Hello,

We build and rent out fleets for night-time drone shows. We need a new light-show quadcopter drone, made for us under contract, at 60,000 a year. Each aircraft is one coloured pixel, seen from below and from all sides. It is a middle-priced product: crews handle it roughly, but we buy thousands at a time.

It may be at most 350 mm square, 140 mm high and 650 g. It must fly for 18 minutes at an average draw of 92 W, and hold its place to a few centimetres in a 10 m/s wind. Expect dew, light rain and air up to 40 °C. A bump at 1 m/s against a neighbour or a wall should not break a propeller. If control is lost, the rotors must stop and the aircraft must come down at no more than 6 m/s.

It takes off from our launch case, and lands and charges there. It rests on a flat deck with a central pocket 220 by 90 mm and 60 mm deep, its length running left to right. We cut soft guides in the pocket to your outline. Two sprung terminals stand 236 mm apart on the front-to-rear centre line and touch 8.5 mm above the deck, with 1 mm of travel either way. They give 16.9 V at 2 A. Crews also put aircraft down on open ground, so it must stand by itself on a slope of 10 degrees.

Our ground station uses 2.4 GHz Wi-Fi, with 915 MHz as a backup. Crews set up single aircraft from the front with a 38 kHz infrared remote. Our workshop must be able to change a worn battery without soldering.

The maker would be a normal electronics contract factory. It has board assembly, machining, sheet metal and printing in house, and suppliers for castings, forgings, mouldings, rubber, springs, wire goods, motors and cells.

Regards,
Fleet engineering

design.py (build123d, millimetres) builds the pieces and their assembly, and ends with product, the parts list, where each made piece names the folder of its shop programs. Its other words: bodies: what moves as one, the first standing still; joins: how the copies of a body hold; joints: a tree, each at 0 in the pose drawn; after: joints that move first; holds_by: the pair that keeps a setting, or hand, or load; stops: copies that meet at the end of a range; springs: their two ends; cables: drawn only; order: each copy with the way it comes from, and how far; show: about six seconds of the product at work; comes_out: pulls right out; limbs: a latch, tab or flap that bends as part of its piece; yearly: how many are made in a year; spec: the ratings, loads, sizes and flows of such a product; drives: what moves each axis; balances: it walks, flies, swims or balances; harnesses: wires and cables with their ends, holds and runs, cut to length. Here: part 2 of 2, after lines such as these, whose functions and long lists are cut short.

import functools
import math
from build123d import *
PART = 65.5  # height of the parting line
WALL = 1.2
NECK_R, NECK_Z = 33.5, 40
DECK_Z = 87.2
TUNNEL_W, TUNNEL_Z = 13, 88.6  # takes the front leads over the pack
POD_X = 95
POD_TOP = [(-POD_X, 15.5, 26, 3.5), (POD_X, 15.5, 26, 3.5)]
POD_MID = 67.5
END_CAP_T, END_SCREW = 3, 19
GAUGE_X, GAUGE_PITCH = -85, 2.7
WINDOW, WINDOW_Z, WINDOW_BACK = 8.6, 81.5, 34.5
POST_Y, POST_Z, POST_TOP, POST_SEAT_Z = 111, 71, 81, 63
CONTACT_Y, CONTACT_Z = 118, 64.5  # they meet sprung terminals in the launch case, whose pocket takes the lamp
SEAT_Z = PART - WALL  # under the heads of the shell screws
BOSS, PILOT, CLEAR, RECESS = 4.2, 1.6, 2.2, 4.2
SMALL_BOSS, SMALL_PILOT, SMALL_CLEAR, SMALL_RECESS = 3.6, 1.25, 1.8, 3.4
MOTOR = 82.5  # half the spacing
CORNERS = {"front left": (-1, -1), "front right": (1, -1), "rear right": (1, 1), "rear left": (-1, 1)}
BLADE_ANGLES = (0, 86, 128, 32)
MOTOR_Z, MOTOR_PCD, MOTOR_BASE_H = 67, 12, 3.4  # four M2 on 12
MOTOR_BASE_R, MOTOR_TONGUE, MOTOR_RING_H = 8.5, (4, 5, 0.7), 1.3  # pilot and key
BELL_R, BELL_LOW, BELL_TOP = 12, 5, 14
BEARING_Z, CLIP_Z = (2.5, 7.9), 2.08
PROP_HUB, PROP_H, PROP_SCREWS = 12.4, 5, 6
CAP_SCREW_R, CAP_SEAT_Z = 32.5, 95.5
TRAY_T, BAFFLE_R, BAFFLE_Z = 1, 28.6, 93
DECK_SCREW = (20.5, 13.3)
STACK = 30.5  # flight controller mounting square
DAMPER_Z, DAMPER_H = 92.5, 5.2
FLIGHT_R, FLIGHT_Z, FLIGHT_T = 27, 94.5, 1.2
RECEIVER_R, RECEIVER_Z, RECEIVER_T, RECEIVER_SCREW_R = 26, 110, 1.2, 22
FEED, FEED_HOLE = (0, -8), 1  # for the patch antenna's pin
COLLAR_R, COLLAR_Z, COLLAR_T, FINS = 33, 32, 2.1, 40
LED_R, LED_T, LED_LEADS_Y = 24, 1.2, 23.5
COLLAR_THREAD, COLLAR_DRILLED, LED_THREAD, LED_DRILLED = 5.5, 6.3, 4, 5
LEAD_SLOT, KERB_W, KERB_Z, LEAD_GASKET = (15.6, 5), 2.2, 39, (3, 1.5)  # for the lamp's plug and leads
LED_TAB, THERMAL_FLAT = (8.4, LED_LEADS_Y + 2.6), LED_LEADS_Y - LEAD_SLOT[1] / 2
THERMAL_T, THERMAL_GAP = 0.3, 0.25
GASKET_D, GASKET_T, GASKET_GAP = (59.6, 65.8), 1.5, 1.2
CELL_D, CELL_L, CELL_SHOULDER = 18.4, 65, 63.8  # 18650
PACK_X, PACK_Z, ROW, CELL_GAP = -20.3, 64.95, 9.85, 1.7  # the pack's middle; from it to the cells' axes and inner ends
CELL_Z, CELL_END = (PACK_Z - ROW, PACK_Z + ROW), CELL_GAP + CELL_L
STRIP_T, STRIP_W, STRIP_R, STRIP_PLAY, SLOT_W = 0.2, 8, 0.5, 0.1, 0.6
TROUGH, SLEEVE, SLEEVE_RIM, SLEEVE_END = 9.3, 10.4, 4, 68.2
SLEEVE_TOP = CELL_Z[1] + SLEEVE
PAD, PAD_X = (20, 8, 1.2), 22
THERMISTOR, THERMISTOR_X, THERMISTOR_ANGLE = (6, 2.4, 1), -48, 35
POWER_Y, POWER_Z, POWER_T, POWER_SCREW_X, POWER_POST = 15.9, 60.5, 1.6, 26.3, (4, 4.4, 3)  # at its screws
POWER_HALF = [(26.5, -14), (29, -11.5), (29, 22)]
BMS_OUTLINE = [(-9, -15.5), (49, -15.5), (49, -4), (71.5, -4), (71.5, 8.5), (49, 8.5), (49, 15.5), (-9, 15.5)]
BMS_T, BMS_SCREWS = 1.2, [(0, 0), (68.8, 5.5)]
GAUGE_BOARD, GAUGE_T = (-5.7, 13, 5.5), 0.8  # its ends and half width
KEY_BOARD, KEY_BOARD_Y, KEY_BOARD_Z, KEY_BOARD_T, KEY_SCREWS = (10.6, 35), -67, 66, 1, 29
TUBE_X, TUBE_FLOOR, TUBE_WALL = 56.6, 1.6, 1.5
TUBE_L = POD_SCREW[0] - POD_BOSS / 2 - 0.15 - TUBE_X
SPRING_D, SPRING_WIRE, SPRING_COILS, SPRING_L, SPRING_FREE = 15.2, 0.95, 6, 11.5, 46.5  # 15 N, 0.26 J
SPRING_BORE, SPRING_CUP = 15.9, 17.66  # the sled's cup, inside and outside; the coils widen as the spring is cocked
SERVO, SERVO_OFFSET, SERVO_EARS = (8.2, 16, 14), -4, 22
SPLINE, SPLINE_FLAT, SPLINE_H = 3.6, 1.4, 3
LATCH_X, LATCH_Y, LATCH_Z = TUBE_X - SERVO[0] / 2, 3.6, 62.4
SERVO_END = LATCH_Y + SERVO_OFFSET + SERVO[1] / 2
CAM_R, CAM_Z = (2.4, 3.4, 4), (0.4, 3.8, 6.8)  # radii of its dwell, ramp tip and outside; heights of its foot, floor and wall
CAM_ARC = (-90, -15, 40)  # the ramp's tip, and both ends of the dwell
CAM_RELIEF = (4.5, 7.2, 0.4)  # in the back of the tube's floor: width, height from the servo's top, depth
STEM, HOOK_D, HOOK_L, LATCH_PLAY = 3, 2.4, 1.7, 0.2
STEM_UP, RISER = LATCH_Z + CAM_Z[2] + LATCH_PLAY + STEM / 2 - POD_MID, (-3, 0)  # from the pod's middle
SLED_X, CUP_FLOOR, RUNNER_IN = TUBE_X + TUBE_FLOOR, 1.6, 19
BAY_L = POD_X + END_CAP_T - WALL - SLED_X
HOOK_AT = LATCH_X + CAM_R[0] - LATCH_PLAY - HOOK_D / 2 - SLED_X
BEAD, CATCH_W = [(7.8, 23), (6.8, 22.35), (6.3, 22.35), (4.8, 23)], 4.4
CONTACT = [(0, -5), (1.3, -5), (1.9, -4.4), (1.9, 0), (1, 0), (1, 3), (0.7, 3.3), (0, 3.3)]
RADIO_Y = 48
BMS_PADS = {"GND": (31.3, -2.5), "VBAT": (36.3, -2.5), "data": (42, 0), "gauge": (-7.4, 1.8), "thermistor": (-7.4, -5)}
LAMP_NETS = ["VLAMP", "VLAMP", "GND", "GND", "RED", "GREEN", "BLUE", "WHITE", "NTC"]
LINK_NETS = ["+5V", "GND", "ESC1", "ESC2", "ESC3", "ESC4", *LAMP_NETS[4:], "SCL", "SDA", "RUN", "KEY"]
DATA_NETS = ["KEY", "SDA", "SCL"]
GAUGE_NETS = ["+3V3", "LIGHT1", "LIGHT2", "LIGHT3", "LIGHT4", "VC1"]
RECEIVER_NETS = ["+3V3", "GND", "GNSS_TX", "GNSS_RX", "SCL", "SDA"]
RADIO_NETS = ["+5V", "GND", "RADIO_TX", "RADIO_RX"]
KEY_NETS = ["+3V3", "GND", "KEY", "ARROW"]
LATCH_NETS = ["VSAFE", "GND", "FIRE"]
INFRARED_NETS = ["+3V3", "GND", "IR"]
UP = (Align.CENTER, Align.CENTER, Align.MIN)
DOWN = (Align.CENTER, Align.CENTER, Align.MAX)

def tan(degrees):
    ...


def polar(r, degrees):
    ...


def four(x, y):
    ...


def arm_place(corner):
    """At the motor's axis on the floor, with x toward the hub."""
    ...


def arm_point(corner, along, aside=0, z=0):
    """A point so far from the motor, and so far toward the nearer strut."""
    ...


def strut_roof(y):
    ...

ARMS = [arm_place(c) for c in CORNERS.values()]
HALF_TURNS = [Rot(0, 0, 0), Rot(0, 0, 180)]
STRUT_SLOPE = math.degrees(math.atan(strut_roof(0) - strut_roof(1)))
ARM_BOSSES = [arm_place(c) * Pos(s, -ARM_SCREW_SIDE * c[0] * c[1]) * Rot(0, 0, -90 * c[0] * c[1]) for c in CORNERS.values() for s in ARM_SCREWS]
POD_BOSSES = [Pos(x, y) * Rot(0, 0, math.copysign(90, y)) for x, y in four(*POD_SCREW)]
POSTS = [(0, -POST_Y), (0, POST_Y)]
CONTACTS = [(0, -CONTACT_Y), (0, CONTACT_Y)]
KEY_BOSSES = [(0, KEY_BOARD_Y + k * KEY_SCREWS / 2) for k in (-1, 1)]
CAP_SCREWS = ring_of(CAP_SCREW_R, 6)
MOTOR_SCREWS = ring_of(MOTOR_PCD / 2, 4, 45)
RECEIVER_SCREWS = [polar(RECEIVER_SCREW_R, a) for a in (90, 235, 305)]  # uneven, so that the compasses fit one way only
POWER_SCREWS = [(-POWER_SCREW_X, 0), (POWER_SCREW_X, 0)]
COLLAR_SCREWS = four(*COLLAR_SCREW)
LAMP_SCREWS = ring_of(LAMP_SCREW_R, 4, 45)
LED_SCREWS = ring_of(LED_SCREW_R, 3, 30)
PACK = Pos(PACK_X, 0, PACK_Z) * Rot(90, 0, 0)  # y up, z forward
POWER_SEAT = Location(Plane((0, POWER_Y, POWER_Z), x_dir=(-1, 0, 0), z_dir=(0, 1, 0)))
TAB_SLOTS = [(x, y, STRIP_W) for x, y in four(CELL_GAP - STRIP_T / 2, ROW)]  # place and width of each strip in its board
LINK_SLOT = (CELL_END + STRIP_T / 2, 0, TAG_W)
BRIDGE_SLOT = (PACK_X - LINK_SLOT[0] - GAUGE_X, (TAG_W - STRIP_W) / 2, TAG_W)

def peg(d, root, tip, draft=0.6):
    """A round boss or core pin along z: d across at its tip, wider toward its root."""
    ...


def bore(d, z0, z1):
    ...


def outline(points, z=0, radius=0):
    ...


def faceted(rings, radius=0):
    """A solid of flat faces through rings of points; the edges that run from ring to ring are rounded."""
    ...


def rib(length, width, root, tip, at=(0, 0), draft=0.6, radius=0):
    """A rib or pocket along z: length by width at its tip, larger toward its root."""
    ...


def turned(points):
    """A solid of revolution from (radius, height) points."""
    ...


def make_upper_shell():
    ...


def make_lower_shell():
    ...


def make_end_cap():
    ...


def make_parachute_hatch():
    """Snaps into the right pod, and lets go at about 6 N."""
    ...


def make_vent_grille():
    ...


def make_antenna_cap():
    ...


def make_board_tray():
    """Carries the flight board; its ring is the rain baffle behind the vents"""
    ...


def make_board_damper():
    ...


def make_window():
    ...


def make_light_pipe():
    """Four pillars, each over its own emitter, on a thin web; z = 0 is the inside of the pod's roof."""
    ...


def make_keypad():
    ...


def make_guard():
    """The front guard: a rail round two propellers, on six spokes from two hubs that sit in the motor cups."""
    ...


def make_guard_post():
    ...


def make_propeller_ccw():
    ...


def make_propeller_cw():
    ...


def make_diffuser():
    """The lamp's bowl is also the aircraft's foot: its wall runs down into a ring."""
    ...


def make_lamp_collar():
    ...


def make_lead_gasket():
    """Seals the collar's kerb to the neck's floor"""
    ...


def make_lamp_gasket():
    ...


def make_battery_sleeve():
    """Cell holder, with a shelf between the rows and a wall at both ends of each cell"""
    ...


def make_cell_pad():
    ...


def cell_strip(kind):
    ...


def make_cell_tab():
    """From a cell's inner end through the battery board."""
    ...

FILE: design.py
def make_cell_link():
    """Joins the right pair of cells; its tag is their balance tap, in the battery board."""
    return cell_strip("link")


def make_cell_bridge():
    """Joins the left pair of cells; its tag is their balance tap, in the gauge board."""
    return cell_strip("bridge")


def make_charging_contact():
    with BuildPart() as p:
        add(turned(CONTACT))
    return p.part


def tube_outline(inset, z):
    """Follows the pod's roof, floor and facets, and passes between its screw bosses."""
    half, high = 10.6 - inset, 22.65 - inset
    low, top = (flat - inset * tan(22.5) for flat in (4.95, 2.95))
    right = [(low, -high), (half, half - low - high), (half, high - half + top), (top, high)]
    return [(x, y, z) for x, y in right] + [(-x, y, z) for x, y in reversed(right)]


def tube_prism(inset, z0, z1, draft, radius=0.5):
    return faceted([tube_outline(inset, z0), tube_outline(inset + (z1 - z0) * tan(draft), z1)], radius)


def cam_relief():
    """Keeps the tube's floor off the cam, which the spring draws toward it."""
    wide, high, deep = CAM_RELIEF
    return rib(wide, high, 0, deep, (LATCH_Y, LATCH_Z - POD_MID + high / 2), 30)


def make_parachute_tube():
    """Lies in the right pod with z outward, between the shells' stops and the screw bosses that its wings bear on"""
    slot, slot_at = (STEM + 0.5, STEM + HOOK_L + 0.5), (LATCH_Y, STEM_UP - HOOK_L / 2)
    with BuildPart() as p:
        add(tube_prism(0, 0, TUBE_L, 0.55, 1.5))
        add(rib(25.2, 1.6, 0, TUBE_L, (0, -5)))
        add(tube_prism(TUBE_WALL, TUBE_FLOOR, TUBE_L, -0.55), mode=Mode.SUBTRACT)
        with PolarLocations(SPRING_D / 2 - SPRING_WIRE - 1.05, 3, 98):  # centre the spring
            add(peg(1.4, TUBE_FLOOR, TUBE_FLOOR + 4, 3))
        # Cheek and stop for the servo
        add(rib(1, 2.2, 0, -6, (SERVO_END + 0.65, LATCH_Z - POD_MID - 1.1)))
        add(rib(4, 1, 0, -6, (-6, LATCH_Z - POD_MID + 0.6)))
        add(cam_relief(), mode=Mode.SUBTRACT)
        # Slot with a lead-in, for the sled's stem and hook
        add(rib(*slot, TUBE_FLOOR, 0, slot_at), mode=Mode.SUBTRACT)
        add(rib(*slot, TUBE_FLOOR, TUBE_FLOOR - 0.8, slot_at, 45), mode=Mode.SUBTRACT)
        with Locations(RISER):  # the riser is knotted behind this hole
            add(bore(1.6, 0, TUBE_FLOOR), mode=Mode.SUBTRACT)
    return p.part


def spring_room():
    return peg(SPRING_BORE, 0, SPRING_L)


def hook_window():
    """Through the cup's floor, for the pin of the mould that forms the hook's face."""
    high = HOOK_L + 0.9
    return rib(HOOK_D + 0.3, high, SPRING_L + CUP_FLOOR, HOOK_AT, (LATCH_Y, STEM_UP - 0.85 - high / 2))


def make_parachute_sled():
    """Skirted piston with a cup for the spring, a stem with the latch's hook, and two runners that guide it and push the hatch off"""
    inset, long, tip = TUBE_WALL + 0.15, BAY_L - 0.8, HOOK_AT - HOOK_D / 2
    with BuildPart() as p:
        add(tube_prism(inset, 0, long, 0.55))
        add(rib(30, 2 * RUNNER_IN, long, 4, draft=0.55), mode=Mode.SUBTRACT)
        add(tube_prism(inset + 1.1, WALL, 4, -1) & rib(30, 2 * RUNNER_IN - 0.2, 4, WALL), mode=Mode.SUBTRACT)
        add(peg(SPRING_CUP, 0, SPRING_L + CUP_FLOOR, 0.5))
        add(spring_room(), mode=Mode.SUBTRACT)
        with Locations((LATCH_Y, STEM_UP)):
            add(peg(STEM, SPRING_L + CUP_FLOOR, tip))
            add(turned([(0, tip), (STEM / 2, tip), (0.6, tip - 1.8), (0, tip - 1.8)]))
        add(hook_window(), mode=Mode.SUBTRACT)
        with Locations(Pos(LATCH_Y, STEM_UP, HOOK_AT) * Rot(90, 0, 0)):
            Cylinder(HOOK_D / 2, STEM / 2 + HOOK_L, align=UP)
        with Locations(RISER):
            add(bore(1.6, SPRING_L, SPRING_L + CUP_FLOOR), mode=Mode.SUBTRACT)
    return p.part


def servo_spline(play=0):
    return bore(SPLINE + 2 * play, 0, SPLINE_H) - rib(2, 5, 0, SPLINE_H, (-SPLINE_FLAT - play - 1, 0), draft=0)


def make_latch_cam():
    """A hub on the servo, with a wall whose ramp draws the sled's hook home and whose dwell holds it"""
    (dwell, ramp, outer), (tip, start, end), (foot, floor, top) = CAM_R, CAM_ARC, CAM_Z
    with BuildPart() as p:
        with BuildSketch(Plane.XY.offset(floor)):
            with BuildLine():
                held = CenterArc((0, 0), dwell, start, end - start)
                TangentArc(held @ 0, polar(ramp, tip), tangent=-(held % 0))
                Line(polar(ramp, tip), polar(outer, tip))
                CenterArc((0, 0), outer, tip, end - tip)
                Line(polar(outer, end), held @ 1)
            make_face()
        extrude(amount=top - floor)
        add(peg(2 * outer, foot, floor))
        add(servo_spline(0.03), mode=Mode.SUBTRACT)
        add(bore(SMALL_CLEAR, foot, floor), mode=Mode.SUBTRACT)
    return p.part


def make_ejector_spring():
    with BuildPart() as p:
        Cylinder(SPRING_D / 2, SPRING_L, align=UP)
        Hole(SPRING_D / 2 - SPRING_WIRE)
    return p.part


# Circuit boards, all
def bare_board(face, thickness, holes=(), d=CLEAR):
    with BuildPart() as p:
        extrude(face, amount=thickness, dir=(0, 0, 1))
        if holes:
            with Locations(*holes):
                Hole(d / 2)
    return p.part


def slotted_board(corners, thickness, slots, holes=()):
    """With plated slots for the cell strips."""
    with BuildPart() as p:
        add(bare_board(Face(outline(corners, radius=1)), thickness, holes, SMALL_CLEAR))
        with BuildSketch():
            for x, y, width in slots:
                with Locations((x, y)):
                    SlotOverall(width + SLOT_W, SLOT_W, rotation=90)
        extrude(amount=thickness, mode=Mode.SUBTRACT)
    return p.part


def make_power_board():
    return bare_board(Face(outline(POWER_HALF + [(-x, y) for x, y in reversed(POWER_HALF)])), POWER_T, POWER_SCREWS)


def make_flight_board():
    return bare_board(Face(Wire.make_circle(FLIGHT_R)), FLIGHT_T, four(STACK / 2, STACK / 2), 5)


def make_receiver_board():
    with BuildPart() as p:
        add(bare_board(Face(Wire.make_circle(RECEIVER_R)), RECEIVER_T, RECEIVER_SCREWS, SMALL_CLEAR))
        with Locations(FEED):
            Hole(FEED_HOLE / 2)
    return p.part


def lamp_outline():
    with BuildSketch() as s:
        Circle(LED_R)
        Rectangle(2 * LED_TAB[0], LED_TAB[1], align=(Align.CENTER, Align.MIN))
    return s.face()


def make_lamp_board():
    return bare_board(lamp_outline(), LED_T, LED_SCREWS)


def make_thermal_pad():
    """Passes the lamp board's heat to the collar, and keeps its copper off the metal."""
    with BuildPart() as p:
        add(bare_board(Face(Wire.make_circle(LED_R)), THERMAL_T, LED_SCREWS))
        split(bisect_by=Plane.XZ.offset(-THERMAL_FLAT))
    return p.part


def make_battery_board():
    return slotted_board(BMS_OUTLINE, BMS_T, [*TAB_SLOTS, LINK_SLOT], BMS_SCREWS)


def make_gauge_board():
    x0, x1, half = GAUGE_BOARD
    return slotted_board([(x0, -half), (x1, -half), (x1, half), (x0, half)], GAUGE_T, [BRIDGE_SLOT])


def make_key_board():
    return bare_board(Face(outline(four(KEY_BOARD[0] / 2, KEY_BOARD[1] / 2))), KEY_BOARD_T, [(0, -KEY_SCREWS / 2), (0, KEY_SCREWS / 2)], SMALL_CLEAR)


# Bought: the motor
def make_motor_base():
    (low, high), r = BEARING_Z, MOTOR_BASE_R
    with BuildPart() as p:
        with Locations((r, 0)):  # under the leads
            Box(*MOTOR_TONGUE, align=UP)
        add(turned([(3, 0), (r - 0.3, 0), (r, 0.3), (r, MOTOR_BASE_H), (3.5, MOTOR_BASE_H), (3.5, high + 2.5), (2.5, high + 2.5), (2.5, high),
                    (2, high), (2, low + 2.5), (2.5, low + 2.5), (2.5, low), (3, low)]))
        with Locations(*MOTOR_SCREWS):
            add(bore(2, 0, MOTOR_BASE_H), mode=Mode.SUBTRACT)
    return p.part


def make_motor_stator():
    with BuildPart() as p:
        with BuildSketch(Plane.XY.offset(5.8)):
            Circle(9)
            Circle(8.3, mode=Mode.SUBTRACT)
            with PolarLocations(8.6, 9, 20):
                Rectangle(2, 1.2, mode=Mode.SUBTRACT)
            with PolarLocations(6.3, 9):
                Rectangle(4.6, 1.6)
            Circle(4.6)
            Circle(3.5, mode=Mode.SUBTRACT)
        extrude(amount=4)
        with PolarLocations(0, 9):  # coils
            add(Pos(0, 0, 7.8) * Rot(0, 90, 0) * rib(5.6, 3, 7.9, 4.9, draft=10, radius=1))
    return p.part


def make_motor_bearing():
    with BuildPart() as p:
        add(turned([(1.02, 0), (1.45, 0), (1.45, 0.2), (2.1, 0.2), (2.1, 0), (2.5, 0), (2.5, 2.5), (2.1, 2.5), (2.1, 2.3), (1.45, 2.3), (1.45, 2.5), (1.02, 2.5)]))
    return p.part


def make_motor_bell():
    r, top, on_bearing = BELL_R, BELL_TOP, BEARING_Z[1] + 2.52
    with BuildPart() as p:
        add(turned([(0, 1.2), (1, 1.2), (1, CLIP_Z), (0.75, CLIP_Z), (0.75, CLIP_Z + 0.45), (1, CLIP_Z + 0.45), (1, on_bearing), (1.4, on_bearing),
                    (1.4, top - 2.6), (10.8, top - 2.6), (10.8, BELL_LOW), (r, BELL_LOW), (r, 10), (r - 0.4, 10.4), (r, 10.8), (r, top - 0.8),
                    (r - 0.8, top), (1, top), (1, top + 1.7), (0.7, top + 2), (0, top + 2)]))
        with GridLocations(PROP_SCREWS, 0, 2, 1):
            add(bore(2, top - 3, top), mode=Mode.SUBTRACT)
        with PolarLocations(10.15, 12):  # magnets
            add(rib(1.8, 4, BELL_LOW + 0.4, BELL_LOW + 5.2, draft=0))
    return p.part


def make_motor_clip():
    with BuildPart() as p:
        Cylinder(2, 0.4, align=UP)
        Hole(0.75)
        with Locations((1.5, 0)):
            Box(3, 1.25, 2, mode=Mode.SUBTRACT)
    return p.part


# Bought: other units, all
def make_cell():
    r = CELL_D / 2
    with BuildPart() as p:
        add(turned([(0, 0), (r - 0.4, 0), (r, 0.5), (r, CELL_SHOULDER - 0.5), (r - 0.4, CELL_SHOULDER), (3.3, CELL_SHOULDER), (3.3, CELL_L), (0, CELL_L)]))
    return p.part


def make_cell_insulator():
    with BuildPart() as p:
        Cylinder(8.8, 0.25, align=UP)
        Hole(4.5)
    return p.part


def make_patch_antenna():
    with BuildPart() as p:
        for size, z in ((30, 0), (25, 4)):
            with BuildSketch(Plane.XY.offset(z)):
                RectangleRounded(size, size, 2.5)
            extrude(amount=4)
        with Locations(FEED):
            Cylinder(0.4, 2.4, align=DOWN)
    return p.part


def make_block(length, width, height):
    with BuildPart() as p:
        Box(length, width, height, align=UP)
    return p.part


def make_backup_radio():
    with BuildPart() as p:
        Box(18, 11, 1.6, align=UP)
        with Locations((-1.5, 0, 1.6)):
            Box(10, 9, 1.4, align=UP)
        with Locations((6.5, 0, 1.6)):
            Cylinder(1, 1.2, align=UP)
    return p.part


def make_servo_case():
    """The origin is where the output leaves it."""
    with BuildPart() as p:
        with Locations((0, SERVO_OFFSET)):
            Box(*SERVO, align=DOWN)
        with Locations((0, SERVO_OFFSET, -2.5)):
            Box(SERVO[0], SERVO_EARS, 1, align=DOWN)
            with GridLocations(0, SERVO_EARS - 3, 1, 2):
                Hole(0.65)
        add(bore(SPLINE + 0.06, -2, 0), mode=Mode.SUBTRACT)
    return p.part


def make_servo_output():
    with BuildPart() as p:
        add(bore(SPLINE, -1.97, 0))
        add(servo_spline())
        add(bore(1.6, 0, SPLINE_H), mode=Mode.SUBTRACT)
    return p.part


def make_canopy():
    """Folded, with its lines; it lies loose before the sled."""
    with BuildPart() as p:
        add(tube_prism(TUBE_WALL + 0.05, 4, BAY_L, 0))
        add(tube_prism(TUBE_WALL + 1.3, WALL, 4, 0))
        add(rib(30, 2 * RUNNER_IN - 0.3, 0, BAY_L, draft=0), mode=Mode.INTERSECT)
        add(bore(SPRING_CUP + 1, 0, SPRING_L + CUP_FLOOR), mode=Mode.SUBTRACT)
    return p.part


def make_screw(d, length, head, high, point=0.3, flange=0):
    """Pan head with a cross recess; thread-forming ones have a long point."""
    with BuildPart() as p:
        tip = d / 10 if point > 0.5 else d / 2 - point
        add(turned([(0, -length), (tip, -length), (d / 2, point - length), (d / 2, 0), (head / 2, 0), (head / 2, 0.55 * high), (0.34 * head, high), (0, high)]))
        if flange:
            Cylinder(flange / 2, 0.4, align=UP)
        with Locations(Pos(0, 0, high), Pos(0, 0, high) * Rot(0, 0, 90)):
            Box(0.55 * head, 0.12 * head, high / 2, align=DOWN, mode=Mode.SUBTRACT)
    return p.part


def make_tapping_screw(d, length, flange=0):
    return make_screw(d, length, 1.9 * d, 0.83 * d, 0.8 * d, flange)


def make_propeller_screw():
    with BuildPart() as p:
        add(turned([(0, -5), (0.75, -5), (1, -4.75), (1, 0), (1.9, 0), (1.9, 1.8), (1.75, 2), (0, 2)]))
        with BuildSketch(Plane.XY.offset(2)):
            RegularPolygon(0.75, 6, major_radius=False)
        extrude(amount=-1.3, mode=Mode.SUBTRACT)
    return p.part


FLIP = Rot(180, 0, 0)
OUT_RIGHT = Location(Plane((0, 0, POD_MID), x_dir=(0, 1, 0), z_dir=(1, 0, 0)))
RIGHT_END, LEFT_END = [turn * Pos(POD_X, 0) * OUT_RIGHT for turn in HALF_TURNS]
LATCH = Pos(LATCH_X, LATCH_Y, LATCH_Z)
# In series, as a figure of eight: the fields of the two loops cancel at the compasses. Rows of: minus end, row, way
CELL_LIE = [(-CELL_GAP, 1, -1), (-CELL_END, 0, 1), (CELL_GAP, 1, 1), (CELL_END, 0, -1)]
CELLS = [Pos(PACK_X + x, 0, CELL_Z[row]) * Rot(0, 90 * way, 0) for x, row, way in CELL_LIE]
ON_FLANK = Pos(THERMISTOR_X, 0, CELL_Z[0]) * Rot(THERMISTOR_ANGLE, 0, 0) * Pos(0, 0, CELL_D / 2)
STATORS = [a * Pos(0, 0, MOTOR_Z) for a in ARMS]
ROTORS = [Pos(x, y, MOTOR_Z) * Rot(0, 0, a) for (x, y), a in zip(four(MOTOR, MOTOR), BLADE_ANGLES)]


def under_roof(y):
    return Pos(0, y, strut_roof(y) - WALL) * Rot(-math.copysign(STRUT_SLOPE, y), 0, 0) * FLIP


RADIO = under_roof(RADIO_Y) * Rot(0, 0, -90)


def on_cell(x, z=PACK_Z):
    """For a strip on a cell's end, whose middle lies so far from the pack's; its z is toward the left."""
    return Location(Plane((PACK_X + x + STRIP_T / 2, 0, z), x_dir=(0, 0, 1), z_dir=(-1, 0, 0)))


if __name__ == "__main__":
    base, stator, bearing, bell, clip = make_motor_base(), make_motor_stator(), make_motor_bearing(), make_motor_bell(), make_motor_clip()
    ccw, cw, guard, post = make_propeller_ccw(), make_propeller_cw(), make_guard(), make_guard_post()
    pad, grille, damper, contact = make_cell_pad(), make_vent_grille(), make_board_damper(), make_charging_contact()
    cell, insulator, tab = make_cell(), make_cell_insulator(), make_cell_tab()
    screw, small, long_screw = make_tapping_screw(2, 6), make_tapping_screw(1.6, 5), make_tapping_screw(1.6, 22)
    flanged, m2x6, m2x4, prop_screw = make_tapping_screw(1.6, 5, 5.2), make_screw(2, 6, 4, 1.6), make_screw(2, 4, 4, 1.6), make_propeller_screw()
    tray_screw, lamp_screw, pod_screw = make_tapping_screw(2, 5), make_tapping_screw(2, 8), make_tapping_screw(1.6, 6)
    assembly = Compound(children=[
        Location() * make_upper_shell(),  # Upper shell-1
        Location() * make_lower_shell(),  # Lower shell-1
        Location() * make_antenna_cap(),  # Antenna cap-1
        *[turn * grille for turn in HALF_TURNS],  # Vent grille
        LEFT_END * make_end_cap(),  # End cap-1
        RIGHT_END * make_parachute_hatch(),  # Parachute hatch-1
        Location() * make_window(),  # Window-1
        Pos(GAUGE_X, 0, PART + POD_TOP[0][2] - WALL) * make_light_pipe(),  # Light pipe-1
        Location() * make_keypad(),  # Keypad-1
        *[turn * guard for turn in HALF_TURNS],  # Guard
        *[Pos(*at, POST_Z) * post for at in POSTS],  # Guard post
        *[Pos(*at, CONTACT_Z) * contact for at in CONTACTS],  # Charging contact
        *[at * base for at in STATORS],  # Motor base
        *[at * stator for at in STATORS],  # Motor stator
        *[at * Pos(0, 0, z) * bearing for at in STATORS for z in BEARING_Z],  # Motor bearing
        *[at * bell for at in ROTORS],  # Motor bell
        *[at * Pos(0, 0, CLIP_Z) * clip for at in ROTORS],  # Motor clip
        *[at * Pos(0, 0, BELL_TOP) * cw for at in ROTORS[0::2]],  # Propeller CW
        *[at * Pos(0, 0, BELL_TOP) * ccw for at in ROTORS[1::2]],  # Propeller CCW
        Location() * make_diffuser(),  # Diffuser-1
        Pos(0, 0, COLLAR_Z - GASKET_GAP) * make_lamp_gasket(),  # Lamp gasket-1
        Location() * make_lamp_collar(),  # Lamp collar-1
        Pos(0, 0, KERB_Z) * make_lead_gasket(),  # Lead gasket-1
        Pos(0, 0, COLLAR_Z - THERMAL_GAP) * make_thermal_pad(),  # Thermal pad-1
        Pos(0, 0, COLLAR_Z - THERMAL_GAP) * Rot(0, 180, 0) * make_lamp_board(),  # Lamp board-1
        POWER_SEAT * Rot(0.6, 0, 0) * make_power_board(),  # Power board-1
        Location() * make_board_tray(),  # Board tray-1
        *[Pos(*at, DAMPER_Z) * damper for at in four(STACK / 2, STACK / 2)],  # Board damper
        Pos(0, 0, FLIGHT_Z) * make_flight_board(),  # Flight board-1
        Pos(0, 0, RECEIVER_Z + RECEIVER_T) * Rot(0, 180, 0) * make_receiver_board(),  # Receiver board-1
        Pos(0, 0, RECEIVER_Z + RECEIVER_T) * make_patch_antenna(),  # Patch antenna-1
        Pos(0, KEY_BOARD_Y, KEY_BOARD_Z) * make_key_board(),  # Key board-1
        under_roof(-96.5) * make_block(6, 21, 0.4),  # WiFi antenna-1
        under_roof(82) * make_block(7, 46, 0.4),  # Radio antenna-1
        RADIO * make_backup_radio(),  # Backup radio-1
        Pos(0, -WINDOW_BACK, WINDOW_Z) * Rot(-90, 0, 0) * make_block(5, 7, 3),  # Infrared receiver-1
        PACK * make_battery_sleeve(),  # Battery sleeve-1
        *[at * cell for at in CELLS],  # Cell
        *[at * Pos(0, 0, CELL_SHOULDER) * insulator for at in CELLS],  # Cell insulator
        *[on_cell(x, PACK_Z + y) * tab for x, y, _ in TAB_SLOTS],  # Cell tab
        on_cell(LINK_SLOT[0]) * make_cell_link(),  # Cell link-1
        on_cell(-LINK_SLOT[0]) * make_cell_bridge(),  # Cell bridge-1
        ON_FLANK * make_block(*THERMISTOR),  # Cell thermistor-1
        *[Pos(x, 0, DECK_Z - WALL - PAD[2]) * pad for x in (-PAD_X, PAD_X)],  # Cell pad
        PACK * Pos(0, 0, SLEEVE) * make_battery_board(),  # Battery board-1
        Pos(GAUGE_X, 0, SLEEVE_TOP) * make_gauge_board(),  # Gauge board-1
        Pos(TUBE_X, 0) * OUT_RIGHT * make_parachute_tube(),  # Parachute tube-1
        Pos(SLED_X, 0) * OUT_RIGHT * make_ejector_spring(),  # Ejector spring-1
        Pos(SLED_X, 0) * OUT_RIGHT * make_parachute_sled(),  # Parachute sled-1
        Pos(SLED_X, 0) * OUT_RIGHT * make_canopy(),  # Canopy-1
        LATCH * make_servo_case(),  # Servo case-1
        LATCH * make_servo_output(),  # Servo output-1
        LATCH * make_latch_cam(),  # Latch cam-1
        LATCH * Pos(0, 0, CAM_Z[1]) * make_screw(1.6, 3, 3.2, 1.3, 0.2),  # Cam screw-1
        *[at * Pos(*hole, PART - 1.5) * FLIP * m2x6 for at in ARMS for hole in MOTOR_SCREWS],  # Motor screw
        *[at * Pos(k * PROP_SCREWS / 2, 0, BELL_TOP + PROP_H - 2) * prop_screw for at in ROTORS for k in (-1, 1)],  # Propeller screw
        *[at * Pos(0, 0, SEAT_Z) * FLIP * screw for at in ARM_BOSSES],  # Shell screw
        *[at * Pos(0, 0, SEAT_Z) * FLIP * pod_screw for at in POD_BOSSES],  # Pod screw
        *[Pos(*at, POST_SEAT_Z) * FLIP * long_screw for at in POSTS],  # Post screw
        *[Pos(*at, CAP_SEAT_Z) * small for at in CAP_SCREWS],  # Cap screw
        *[LEFT_END * Pos(0, k * END_SCREW, 1.4) * small for k in (-1, 1)],  # End screw
        *[Pos(*at, DECK_Z + TRAY_T) * tray_screw for at in four(*DECK_SCREW)],  # Tray screw
        *[PACK * Pos(*at, SLEEVE + BMS_T) * small for at in BMS_SCREWS],  # Sleeve screw
        *[POWER_SEAT * Pos(*at, POWER_T) * screw for at in POWER_SCREWS],  # Power board screw
        *[Pos(*at, DAMPER_Z + DAMPER_H) * flanged for at in four(STACK / 2, STACK / 2)],  # Damper screw
        *[Pos(*at, RECEIVER_Z) * FLIP * small for at in RECEIVER_SCREWS],  # Receiver screw
        *[Pos(*at, KEY_BOARD_Z) * FLIP * small for at in KEY_BOSSES],  # Key board screw
        *[Pos(*at, NECK_Z + WALL) * m2x6 for at in COLLAR_SCREWS],  # Collar screw
        *[Pos(*at, COLLAR_Z + COLLAR_T) * lamp_screw for at in LAMP_SCREWS],  # Diffuser screw
        *[Pos(*at, COLLAR_Z - THERMAL_GAP - LED_T) * FLIP * m2x4 for at in LED_SCREWS],  # Lamp board screw
    ])


def copies(piece, count, first=1):
    return [f"{piece}-{k}" for k in range(first, first + count)]


def made(name, material, finish, **more):
    return {name: {"folder": name.lower().replace(" ", "_"), "material": material, "finish": finish, **more}}


def m2_holes(places, z0, z1):
    return [{"male": False, "d": 2, "pitch": 0.4, "from": [x, y, z0], "to": [x, y, z1]} for x, y in places]


def put(names, way, travel=30):
    return {"put": [names] if isinstance(names, str) else names, "from": way, "travel": travel}


def motor_unit(k):
    return [f"Motor base-{k}", f"Motor stator-{k}", *copies("Motor bearing", 2, 2 * k - 1), f"Motor bell-{k}", f"Motor clip-{k}"]


def motor_steps(*motors):
    return [step for k in motors for step in (put(motor_unit(k), ABOVE), put(copies("Motor screw", 4, 4 * k - 3), BELOW))]


ABOVE, BELOW, LEFT, RIGHT, FRONT, REAR = [0, 0, 1], [0, 0, -1], [-1, 0, 0], [1, 0, 0], [0, -1, 0], [0, 1, 0]
GREY, BLACK, WHITE = "#8b919c plastic", "black plastic", "#f4f2fa plastic"
OUTRUNNER = "brushless outrunner motor 1804, 1600 KV, 16.8 V 8 A, shaft 2"
MICRO_SERVO = "sub-micro servo 16 x 8.2 x 17, 5 V, 0.3 A and 0.035 N m stalled"
PROPELLERS = ["Propeller CW-1", "Propeller CCW-1", "Propeller CW-2", "Propeller CCW-2"]
STRIPS = {"Cell tab-4": [1], "Cell bridge-1": [1, 2], "Cell tab-1": [2], "Cell tab-3": [3], "Cell link-1": [3, 4], "Cell tab-2": [4]}  # and their cells
NUMBERED = list(enumerate(CORNERS, 1))

# Electrics, all
# VBAT 14.4 V, 7.2 A in hover, 8.1 A with the lamp full on, 22 A for seconds: cells, battery board (15 A time-lag fuse, switches, shunt, protector),
#   Battery harness, power board. Its four speed controllers (30 V MOSFETs of 5 milliohms) feed the motors by the Motor harnesses, brake them electrically
#   and report their speeds; there are no encoders. Behind a 1.5 A fuse, the Lamp harness takes VLAMP (0.9 A) to the lamp board's four
#   current drivers; the lamp's thermistor dims it when the rotors stand. The Charge harnesses bring 16.9 V, 2 A from the charger in the
#   launch case, through a diode; the Thermistor harness lets the protector refuse a hot pack. The Gauge harness feeds the charge lights.
# +5V, 2 A: converter on the power board; Link harness to the flight board, Radio harness to the backup radio.
# VSAFE 4.7 V, 0.4 A: from +5V or, for half a second, a supercapacitor; supervisor, motor controllers, and Latch harness to the servo.
# +3V3, 2 A: converter on the flight board; Receiver, Key and Infrared harnesses.
# Stop: the key reaches the protector by the Key, Link and Battery data harnesses, and opens or closes the pack's switches; off, all rails are dead.
# Parachute: in flight, if the flight board's RUN pulses end (on command, or by a fault) or the aircraft falls freely, the supervisor on the
#   power board raises BRAKE. The rotors stand after 0.2 s, and the latch lets go after 0.3 s.
COLOURS = ["red", "black", "yellow", "green", "blue", "white", "orange", "violet", "grey", "brown"]


def socket(board, ref, **more):
    return {"board": f"{board} board-1", "ref": ref, **more}


def harness(name, after, a, b, via, nets, size, amps, cover="twisted", holds=None, colours=COLOURS):
    """Two ends, wired pin to pin; amps holds for the first wires, and the others carry signals."""
    wires = [[net, f"a.{k + 1}", f"b.{k + 1}", f"{size} {colours[k % len(colours)]}", amps[k] if k < len(amps) else 0.01] for k, net in enumerate(nets)]
    run = {"via": ["a", *via, "b"], **({"cover": cover} if cover and len(nets) > 1 else {})}
    return {"name": name, "after": after, "ends": {"a": a, "b": b}, "holds": holds or {}, "runs": [run], "wires": wires}


def dab(on, at, along):
    return {"by": "glue", "on": on, "at": at, "along": along}


def over_pack(x):
    """The way of a front lead through the deck's tunnel and down the power board's inner face."""
    return [[x, -14, 83], "tunnel", 55, [x, 8, 84.5], [x, 12.4, 77], [x, 12.4, 62], [x, 11.6, 53]]


def in_tunnel(x):
    return {"tunnel": dab("Upper shell-1", [x, 0, TUNNEL_Z - 1.5], REAR)}


def motor_harness(k, name):
    corner = sx, sy = CORNERS[name]
    inward, aside = (list(axis.direction) for axis in (arm_place(corner).x_axis, arm_place(corner).y_axis))
    leads = {"on": f"Motor base-{k}", "by": "lead", "at": arm_point(corner, MOTOR_BASE_R, 0, MOTOR_Z + 1.5), "out": inward, "row": aside, "pitch": 1.4}
    holds = {"arm": dab("Upper shell-1", arm_point(corner, 44, -1.5, 72.4), inward)} | (in_tunnel(4 * sx) if sy < 0 else {})
    in_hub = [arm_point(corner, 88, 0, 75), *over_pack(4 * sx)] if sy < 0 else [arm_point(corner, 81, 0, 66), [21.5 * sx, 23.5, 56]]
    via = [36, arm_point(corner, 21, -2, 68), "arm", 85 if sy < 0 else 65, arm_point(corner, 66, -2, 71), *in_hub]
    return harness(f"Motor {name}", "Power board screw-1", leads, socket("Power", f"J{k}", out=[0, sy, 0]), via, [f"M{k}{phase}" for phase in "ABC"],
                   "AWG24 silicone", [3.3] * 3, None, holds, ["black", "grey", "white"])


def charge_harness(k, net, colour, in_hub, holds):
    # The lead is soldered to the contact before that is pressed into the shell
    s = 2 * k - 3
    contact = {"on": f"Charging contact-{k}", "by": "solder", "at": [1.35, s * (CONTACT_Y - 1.35), CONTACT_Z - 1], "out": [0.7, -0.7 * s, 0]}
    return harness(f"Charge {colour}", "Power board screw-1", contact, socket("Power", f"J{9 + k}", out=[0, s, 0]), [23, [3.8, s * POST_Y, 64], "strut", *in_hub],
                   [net], "AWG24 silicone", [2], holds={"strut": dab("Upper shell-1", [4.5, s * 96, 69.3], REAR), **holds}, colours=[colour])


def aerial(name, after, y, plug, via):
    feed = {"on": f"{name} antenna-1", "by": "lead", "at": [0, y, strut_roof(y) - WALL - 1], "out": [0, -math.copysign(1, y), 0]}
    return {"name": f"{name} aerial", "after": after, "ends": {"a": feed, "b": plug}, "runs": [["a", *via, "b"]],
            "cables": [{"kind": "coax", "d": 0.81, "from": "a", "to": "b", "amps": 0.05}]}


def on_piece(name, place, by, at, out, **more):
    return {"on": f"{name}-1", "by": by, "at": list((place * Pos(at)).position), "out": out, **more}


PACK_LEADS = {net: PACK_X + BMS_PADS[net][0] for net in ("GND", "VBAT")}
UNDER_PACK = CELL_Z[0] - SLEEVE - 1.6
HARNESSES = [
    *[motor_harness(k, name) for k, name in NUMBERED],
    charge_harness(1, "CHARGE", "red", [108, [3.8, -85, 64], [4, -60, 63], [3, -38, 65], [0, -22, 75], *over_pack(0)], in_tunnel(0)),
    charge_harness(2, "GND", "black", [95, [2, 60, 63], [-4, 38, 62.5], [-13, 31, 55], [-14, 26, 48.5]], {}),
    # The flight board is plugged while it is held above the tray; the slack then lies in the hub
    harness("Link", "Tray screw-1", socket("Power", "J6"), socket("Flight", "J1"),
            [68, [-12, 29.5, 64], [-21, 26, 72], [-17, 26, 80], [-4, 24, 80]], LINK_NETS, "AWG30 PTFE", [0.5] * 2, None),
    harness("Key", "Tray screw-1", socket("Key", "J1", out=BELOW), socket("Flight", "J3"),
            [100, [0, -58, 62.8], [0, -44, 65], [5, -31, 66], [20, -22, 68], [16, -24, 78], [6, -22, 82]], KEY_NETS, "AWG30 PTFE", []),
    harness("Infrared", "Tray screw-1", {"on": "Infrared receiver-1", "by": "lead", "at": [0, 3 - WINDOW_BACK, WINDOW_Z - 2], "out": REAR, "row": RIGHT, "pitch": 1.3},
            socket("Flight", "J4"), [68, [-2, -26, 72], [-2, -22, 58], [4, -17, 64], [5.5, -16, 78]], INFRARED_NETS, "AWG30 PTFE", [], None),
    harness("Radio", "Tray screw-1", on_piece("Backup radio", RADIO, "solder", (-9, 0, 0.8), FRONT, row=RIGHT, pitch=1.3),
            socket("Flight", "J2"), [70, [8, 32, 72], [22, 26, 74], [18, 25, 83], [12, 18, 84.3]], RADIO_NETS, "AWG30 PTFE", [0.1] * 2, None),
    aerial("WiFi", "Tray screw-1", -100, socket("Flight", "J5", exit=FRONT), [135, [-3, -84, 64], [-3.5, -55, 63], [-5, -34, 65], [-20, -22, 66], [-16, -24, 78], [-6, -22, 84]]),
    aerial("Radio", "Backup radio-1", 100, on_piece("Backup radio", RADIO, "U.FL", (6.5, 0, 2.8), BELOW, exit=REAR), [50, [-2, 78, 64]]),
    harness("Receiver", "Damper screw-1", socket("Flight", "J6"), socket("Receiver", "J1"),
            [110, [16, -10, 102], [14, 10, 103], [0, 16, 103], [-14, 10, 104], [-15, -10, 105]], RECEIVER_NETS, "AWG30 PTFE", [0.15] * 2),
    harness("Gauge", "Gauge board-1", socket("Gauge", "J1", out=RIGHT), socket("Battery", "J4", out=FRONT),
            [40, [-66, -4, 86], [-61, -10.6, 77], "groove", 25, [-34, -14, 67]], GAUGE_NETS, "AWG30 PTFE", [0.03], None,
            {"groove": dab("Cell-1", [-48, -7.4, 67.6], RIGHT)}),
    harness("Thermistor", "Gauge board-1", on_piece("Cell thermistor", ON_FLANK, "lead", (THERMISTOR[0] / 2, 0, 0.6), RIGHT, row=list(ON_FLANK.y_axis.direction), pitch=1),
            socket("Battery", "J9", out=FRONT), [23, [-37, -10, 62], [-32, -14.5, 60]], ["TS_CELL", "CELL0"], "AWG30 PTFE", [], None, colours=["white"]),
    harness("Latch", "@cartridge", {"on": "Servo case-1", "by": "lead", "at": [LATCH_X, SERVO_END, LATCH_Z - 10], "out": [0, 0.87, 0.5], "row": RIGHT, "pitch": 0.8},
            socket("Power", "J9"), [85, [50, 11.8, 60], [42, 10, 65], [32, 12, 58], [25, 14, 45], [20, 22, 44.5], [9, 28, 48]], LATCH_NETS, "AWG30 PTFE", [0.3] * 2, None),
    # The pack's two plugs go in last, in the open, on the power board's outer face
    {"name": "Battery", "after": "Gauge board-1",
     "ends": {"plug": socket("Power", "J5", after="@cartridge"), "GND": socket("Battery", "J3", out=FRONT), "VBAT": socket("Battery", "J10", out=FRONT)},
     "holds": {f"{net} relief": dab("Battery sleeve-1", [x, 0, UNDER_PACK], REAR) for net, x in PACK_LEADS.items()},
     "runs": [[net, 42, [x, -21, 54], [x, -14, 44], f"{net} relief", 32, [x, 15, 44], [x, 20, 50], "plug"] for net, x in PACK_LEADS.items()],
     "wires": [["GND", "GND.1", "plug.1", "AWG16 silicone black", 8.1], ["VBAT", "VBAT.1", "plug.2", "AWG16 silicone red", 8.1]]},
    harness("Battery data", "Gauge board-1", socket("Battery", "J5", out=FRONT), socket("Power", "J8", after="@cartridge"),
            [35, [21, -16, 58], [20, -10, 45], "relief", 60, [19, 19, 43.5], [11, 26, 52], [5, 29, 63]], DATA_NETS, "AWG30 PTFE", [], "twisted",
            {"relief": dab("Battery sleeve-1", [20, 0, UNDER_PACK + 0.7], REAR)}, COLOURS[2:]),
    # The lamp is plugged while the belly is held under the hub
    harness("Lamp", "Lamp board screw-1", socket("Lamp", "J1", out=ABOVE), socket("Power", "J7"),
            [75, [0, 25, 45], [2, 31, 56], [0, 34, 66], [-8, 33, 64], [-10.5, 30, 56]], LAMP_NETS, "AWG28 PTFE", [0.5] * 4, None, colours=["red", "red", "black", *COLOURS[1:]]),
]


product = {
    "name": "Light-show quadcopter drone",
    "yearly": 60000,
    "balances": True,  # it flies
    "pieces": {
        **made("Upper shell", "PC-ABS", GREY),
        **made("Lower shell", "PC-ABS", GREY),
        **made("Antenna cap", "PC-ABS", GREY),
        **made("Vent grille", "PC-ABS", "#b4b8c2 plastic"),
        **made("End cap", "PC-ABS", GREY),
        **made("Parachute hatch", "PC-ABS", GREY),
        **made("Window", "PC", "#120c24 plastic"),
        **made("Light pipe", "PC", WHITE),
        **made("Keypad", "silicone", "#c9cbd4 rubber"),
        **made("Guard", "PA6-GF30", GREY),
        **made("Guard post", "PA6", GREY),
        **made("Charging contact", "brass C260", "gold"),
        **made("Propeller CW", "PA6-GF30", WHITE),
        **made("Propeller CCW", "PA6-GF30", WHITE),
        **made("Diffuser", "PC", "white plastic"),
        **made("Lamp gasket", "silicone", "white rubber"),
        **made("Lead gasket", "foam", "black foam"),
        **made("Thermal pad", "silicone", "grey rubber"),  # filled with ceramic
        # Hardened to T6 between forging and milling
        **made("Lamp collar", "aluminium 6061-T6", "aluminium", threads=m2_holes(COLLAR_SCREWS, NECK_Z, NECK_Z - COLLAR_THREAD) + m2_holes(LED_SCREWS, COLLAR_Z, COLLAR_Z + LED_THREAD)),
        **made("Board tray", "PC-ABS", BLACK),
        **made("Board damper", "silicone", "blue rubber"),
        **made("Battery sleeve", "PC-ABS V0", BLACK),
        # The strip is bought clad with nickel
        **made("Cell tab", "copper", "copper"),
        **made("Cell link", "copper", "copper"),
        **made("Cell bridge", "copper", "copper"),
        **made("Cell pad", "foam", "black foam"),
        **made("Parachute tube", "PC-ABS", BLACK),
        **made("Parachute sled", "PA6-GF30", BLACK),
        **made("Latch cam", "acetal (POM)", "white plastic"),
        **made("Ejector spring", "stainless spring steel 301", "stainless steel"),
        **made("Lamp board", "FR4", "white plastic"),
        **made("Power board", "FR4", "green plastic"),
        **made("Flight board", "FR4", "green plastic"),
        **made("Receiver board", "FR4", "green plastic"),
        **made("Battery board", "FR4", "green plastic"),
        **made("Gauge board", "FR4", "green plastic"),
        **made("Key board", "FR4", "green plastic"),
        "Motor base": {"bought": OUTRUNNER, "material": "aluminium 7075", "finish": "black anodised", "grams": 2.4, "threads": m2_holes(MOTOR_SCREWS, 0, MOTOR_BASE_H)},
        "Motor stator": {"bought": OUTRUNNER, "material": "copper on silicon steel", "finish": "copper", "grams": 7},
        "Motor bearing": {"bought": OUTRUNNER, "material": "steel", "finish": "steel", "grams": 0.2},
        "Motor bell": {"bought": OUTRUNNER, "material": "aluminium and steel", "finish": "aluminium", "grams": 8.5,
                       "threads": m2_holes([(-PROP_SCREWS / 2, 0), (PROP_SCREWS / 2, 0)], BELL_TOP, BELL_TOP - 2.6)},
        "Motor clip": {"bought": OUTRUNNER, "material": "steel", "finish": "steel", "grams": 0.03},
        # The cell's material is that of its can, and its finish that of its shrink sleeve
        "Cell": {"bought": "lithium-ion cell 18650, 3.6 V, 3 Ah, 25 A", "material": "steel", "finish": "#3f8f6a plastic", "grams": 47},
        "Cell insulator": {"bought": "adhesive fish-paper ring 17.6 x 9 x 0.25", "material": "paper", "finish": "green paper", "grams": 0.05},
        "Cell thermistor": {"bought": "film NTC thermistor 10k, with leads", "material": "polyimide", "finish": "orange plastic", "grams": 0.05},
        "Patch antenna": {"bought": "stacked ceramic GNSS patch antenna L1/L2, 30 x 30 x 8, adhesive back", "material": "ceramic", "finish": "#d8b9a0 plastic", "grams": 22},
        "WiFi antenna": {"bought": "adhesive FPC antenna 2.4 GHz, 6 x 21, with U.FL lead", "material": "polyimide", "finish": BLACK, "grams": 0.2},
        "Radio antenna": {"bought": "adhesive FPC antenna 915 MHz, 7 x 46, with U.FL lead", "material": "polyimide", "finish": BLACK, "grams": 0.4},
        "Backup radio": {"bought": "915 MHz serial radio module 18 x 11, 5 V 0.1 A, on foam tape", "material": "FR4", "finish": "tin", "grams": 1.2},
        "Infrared receiver": {"bought": "infrared receiver 38 kHz, 3.3 V, with leads", "material": "epoxy", "finish": BLACK, "grams": 0.3},
        "Canopy": {"bought": "ripstop nylon parachute with pulled-down apex, 720 across, 20 g/m2, folded", "material": "fabric", "finish": "orange fabric", "grams": 8.5},
        "Servo case": {"bought": MICRO_SERVO, "material": "ABS", "finish": "blue plastic", "grams": 2.1},
        "Servo output": {"bought": MICRO_SERVO, "material": "brass", "finish": "brass", "grams": 0.3,
                         "threads": [{"male": False, "d": 1.6, "pitch": 0.35, "from": [0, 0, SPLINE_H], "to": [0, 0, 0]}]},
        # The metric screws carry a patch of thread locker
        "Cam screw": {"bought": "ISO7045 M1.6x3"},
        "Motor screw": {"bought": "ISO7045 M2x6"},
        "Collar screw": {"bought": "ISO7045 M2x6"},
        "Lamp board screw": {"bought": "ISO7045 M2x4"},
        "Propeller screw": {"bought": "ISO4762 M2x5", "finish": "stainless steel"},
        **{f"{use} screw": {"bought": "TAPPING 2x6"} for use in ("Shell", "Power board")},
        "Tray screw": {"bought": "TAPPING 2x5"},
        "Diffuser screw": {"bought": "TAPPING 2x8"},
        **{f"{use} screw": {"bought": "TAPPING 1.6x5", "finish": "blackened steel"} for use in ("Cap", "End", "Receiver", "Key board", "Sleeve")},
        "Pod screw": {"bought": "TAPPING 1.6x6"},
        "Post screw": {"bought": "TAPPING 1.6x22", "finish": "blackened steel"},
        "Damper screw": {"bought": "washer-head thread-forming screw 1.6 x 5", "material": "steel", "finish": "zinc steel", "grams": 0.2,
                         "threads": [{"male": True, "d": 1.6, "pitch": -0.72, "from": [0, 0, 0], "to": [0, 0, -5]}]},
    },
    "bodies": {
        "airframe": ["Upper shell-1"],
        **{f"{name} rotor": [f"Motor bell-{k}", f"Motor clip-{k}", PROPELLERS[k - 1], *copies("Propeller screw", 2, 2 * k - 1)] for k, name in NUMBERED},
        "cam": ["Servo output-1", "Latch cam-1", "Cam screw-1"],
        "sled": ["Parachute sled-1", "Canopy-1"],
        "hatch": ["Parachute hatch-1"],
    },
    "joins": [
        *[[name, "Upper shell-1", "glue"] for name in ("Window-1", "Light pipe-1", "WiFi antenna-1", "Radio antenna-1", *copies("Cell pad", 2))],
        *[[name, "Upper shell-1", "press"] for name in copies("Charging contact", 2)],  # knurled
        *[[f"Cell insulator-{k}", f"Cell-{k}", "glue"] for k in range(1, 5)],
        ["Infrared receiver-1", "Window-1", "glue"],
        ["Lead gasket-1", "Lamp collar-1", "glue"],
        ["Backup radio-1", "Upper shell-1", "glue"],  # foam tape
        ["Patch antenna-1", "Receiver board-1", "glue"],  # its pin is soldered too
        ["Servo case-1", "Parachute tube-1", "glue"],
        *[[name, "Battery sleeve-1", "glue"] for name in (*copies("Cell", 4), "Gauge board-1")],
        ["Cell thermistor-1", "Cell-2", "glue"],
        # Laser spot welds
        *[[strip, f"Cell-{k}", "weld"] for strip, cells in STRIPS.items() for k in cells],
        *[[name, "Battery board-1", "solder"] for name in (*copies("Cell tab", 4), "Cell link-1")],
        ["Cell bridge-1", "Gauge board-1", "solder"],
    ],
    "joints": [
        *[{"name": name, "type": "hinge", "on": "airframe", "moves": f"{name} rotor", "at": [sx * MOTOR, sy * MOTOR, MOTOR_Z + 6], "axis": [0, 0, -sx * sy]} for name, (sx, sy) in CORNERS.items()],
        # The hook pulls through the cam's axis, so it cannot turn the cam; it is free from 111 degrees on
        {"name": "latch", "type": "hinge", "on": "airframe", "moves": "cam", "at": [LATCH_X, LATCH_Y, LATCH_Z], "axis": ABOVE, "range": [0, 120]},
        {"name": "hatch", "type": "slide", "on": "airframe", "moves": "hatch", "at": [POD_X, 0, POD_MID], "axis": RIGHT, "range": [0, 60],
         "after": {"upper catch": 4, "lower catch": 4}, "comes_out": True, "holds_by": ["Parachute hatch-1", "Upper shell-1"]},
        {"name": "parachute", "type": "slide", "on": "airframe", "moves": "sled", "at": [SLED_X, 0, POD_MID], "axis": RIGHT, "range": [0, SPRING_FREE - SPRING_L],
         "after": {"latch": 120, "hatch": 60}, "comes_out": True, "holds_by": ["Latch cam-1", "Parachute sled-1"]},
    ],
    "limbs": [{"name": f"{name} catch", "of": "Parachute hatch-1", "box": [[-CATCH_W, s * 22 - 2, -10], [CATCH_W, s * 22 + 2, -0.2]],
               "at": [POD_X - 0.2, 0, POD_MID + s * 21.8], "axis": [0, -s, 0], "range": [0, 4]} for name, s in (("upper", 1), ("lower", -1))],
    "stops": [{"joint": "hatch", "at": 0, "between": ["Parachute hatch-1", "Upper shell-1"]},
              {"joint": "parachute", "at": 0, "between": ["Parachute sled-1", "Parachute tube-1"]}],
    "springs": [{"copy": "Ejector spring-1", "from": ["airframe", [SLED_X, 0, POD_MID]], "to": ["sled", [SLED_X + SPRING_L, 0, POD_MID]]}],
    # 1600 rpm a volt is 0.006 N m an ampere. Hover: 11,500 rpm, 1.5 N, 2.7 A. Full thrust: 16,500 rpm, 3.1 N, 5.4 A.
    # A motor bears 4 A without end only in its propeller's wash, and 8 A for seconds
    "drives": [
        *[{"joint": name, "by": [f"Motor stator-{k}", f"Motor bell-{k}"], "rated": 0.024, "peak": 0.032, "speed": 99000} for k, name in NUMBERED],
        {"joint": "latch", "by": ["Servo case-1", "Servo output-1"], "rated": 0.012, "peak": 0.035, "speed": 600},
    ],
    "harnesses": HARNESSES,
    # The riser ties the canopy to the tube and keeps spring and sled; 400 more of it lie folded with the canopy
    "cables": [{"d": 1, "finish": "white fabric", "through": [["airframe", [TUBE_X, RISER[0], POD_MID + RISER[1]], RIGHT], ["sled", [SLED_X + SPRING_L + CUP_FLOOR, RISER[0], POD_MID + RISER[1]], RIGHT]]}],
    "order": [
        {"put": ["Upper shell-1"]},
        {"put": ["Window-1"], "path": [[0, 6, 0], [0, 0, -40]]},
        {"put": ["Infrared receiver-1"], "path": [[0, 3, 0], [0, 0, -40]]},
        put(["Light pipe-1", "WiFi antenna-1", "Radio antenna-1", "Backup radio-1", *copies("Cell pad", 2), "Keypad-1", *copies("Charging contact", 2)], BELOW, 40),
        put("Key board-1", BELOW),
        put(copies("Key board screw", 2), BELOW),
        {"put": ["Guard-1"], "path": [[0, 0, -9], [0, -90, 0]]},
        *motor_steps(1, 2),
        {"put": ["Guard-2"], "path": [[0, 0, -9], [0, 90, 0]]},
        *motor_steps(3, 4),
        put("Power board-1", BELOW, 40),
        put(copies("Power board screw", 2), REAR),
        put("Board tray-1", ABOVE),
        put(copies("Tray screw", 4), ABOVE),
        {"group": "controller", "steps": [{"put": ["Flight board-1"]}, put(copies("Board damper", 4), ABOVE, 10)]},
        put("@controller", ABOVE),
        put(copies("Damper screw", 4), ABOVE),
        *[{"group": f"cell {k}", "steps": [{"put": [f"Cell-{k}"]}, put(f"Cell insulator-{k}", [way, 0, 0], 10)]} for k, (_, _, way) in enumerate(CELL_LIE, 1)],
        {"group": "left pair", "steps": [{"put": ["Cell bridge-1"]}, put("@cell 1", RIGHT), put("@cell 2", RIGHT, 70), put(["Cell tab-1", "Cell tab-4"], RIGHT)]},
        {"group": "right pair", "steps": [{"put": ["Cell link-1"]}, put("@cell 3", LEFT), put("@cell 4", LEFT, 70), put(["Cell tab-2", "Cell tab-3"], LEFT)]},
        {"group": "pack", "steps": [
            {"put": ["Battery sleeve-1"]}, put("@left pair", FRONT), put("@right pair", FRONT), put("Cell thermistor-1", FRONT),
            put("Battery board-1", FRONT), put(copies("Sleeve screw", 2), FRONT), put("Gauge board-1", ABOVE)]},
        put("@pack", BELOW, 50),  # after all soldering, with its switches off; no screw or soldered lead holds it
        {"group": "release", "steps": [{"put": ["Servo case-1", "Servo output-1"]}, put("Latch cam-1", ABOVE, 10), put("Cam screw-1", ABOVE, 10)]},
        {"group": "cartridge", "steps": [
            {"put": ["Parachute tube-1"]}, put("Ejector spring-1", RIGHT, 35), put("Parachute sled-1", RIGHT, 45),
            put("@release", BELOW), put("Canopy-1", RIGHT, 45)]},
        put("@cartridge", BELOW, 55),
        {"group": "belly", "steps": [
            {"put": ["Lamp collar-1"]}, put("Thermal pad-1", BELOW), put("Lamp board-1", BELOW), put(copies("Lamp board screw", 3), BELOW),
            put("Lamp gasket-1", BELOW), put("Diffuser-1", BELOW), put(copies("Diffuser screw", 4), ABOVE),
            put("Lead gasket-1", ABOVE), put("Lower shell-1", ABOVE), put(copies("Collar screw", 4), ABOVE, 40)]},
        put("@belly", BELOW, 45),
        put([*copies("Shell screw", 8), *copies("Pod screw", 4)], BELOW),
        put("Guard post-1", FRONT, 50),
        put("Guard post-2", REAR, 50),
        put(copies("Post screw", 2), BELOW),
        put("Parachute hatch-1", RIGHT),
        put("End cap-1", LEFT),
        put(copies("End screw", 2), LEFT),
        put(copies("Vent grille", 2), ABOVE),
        {"group": "turret", "steps": [{"put": ["Receiver board-1"]}, put("Patch antenna-1", ABOVE), put("Antenna cap-1", ABOVE, 40), put(copies("Receiver screw", 3), BELOW)]},
        put("@turret", ABOVE, 45),
        put(copies("Cap screw", 6), ABOVE, 40),
        put(PROPELLERS, ABOVE),
        put(copies("Propeller screw", 8), ABOVE),
    ],
    "show": [
        {"light": True, "seconds": 1},
        {"move": {name: 720 for name in CORNERS}, "seconds": 1.5},
        {"move": {name: 5760 for name in CORNERS}, "seconds": 4, "steady": True},
    ],
    "spec": {"grams": 615, "size": [310, 310, 124], "volts": 14.4, "watts": 92, "run_hours": 0.3},
}
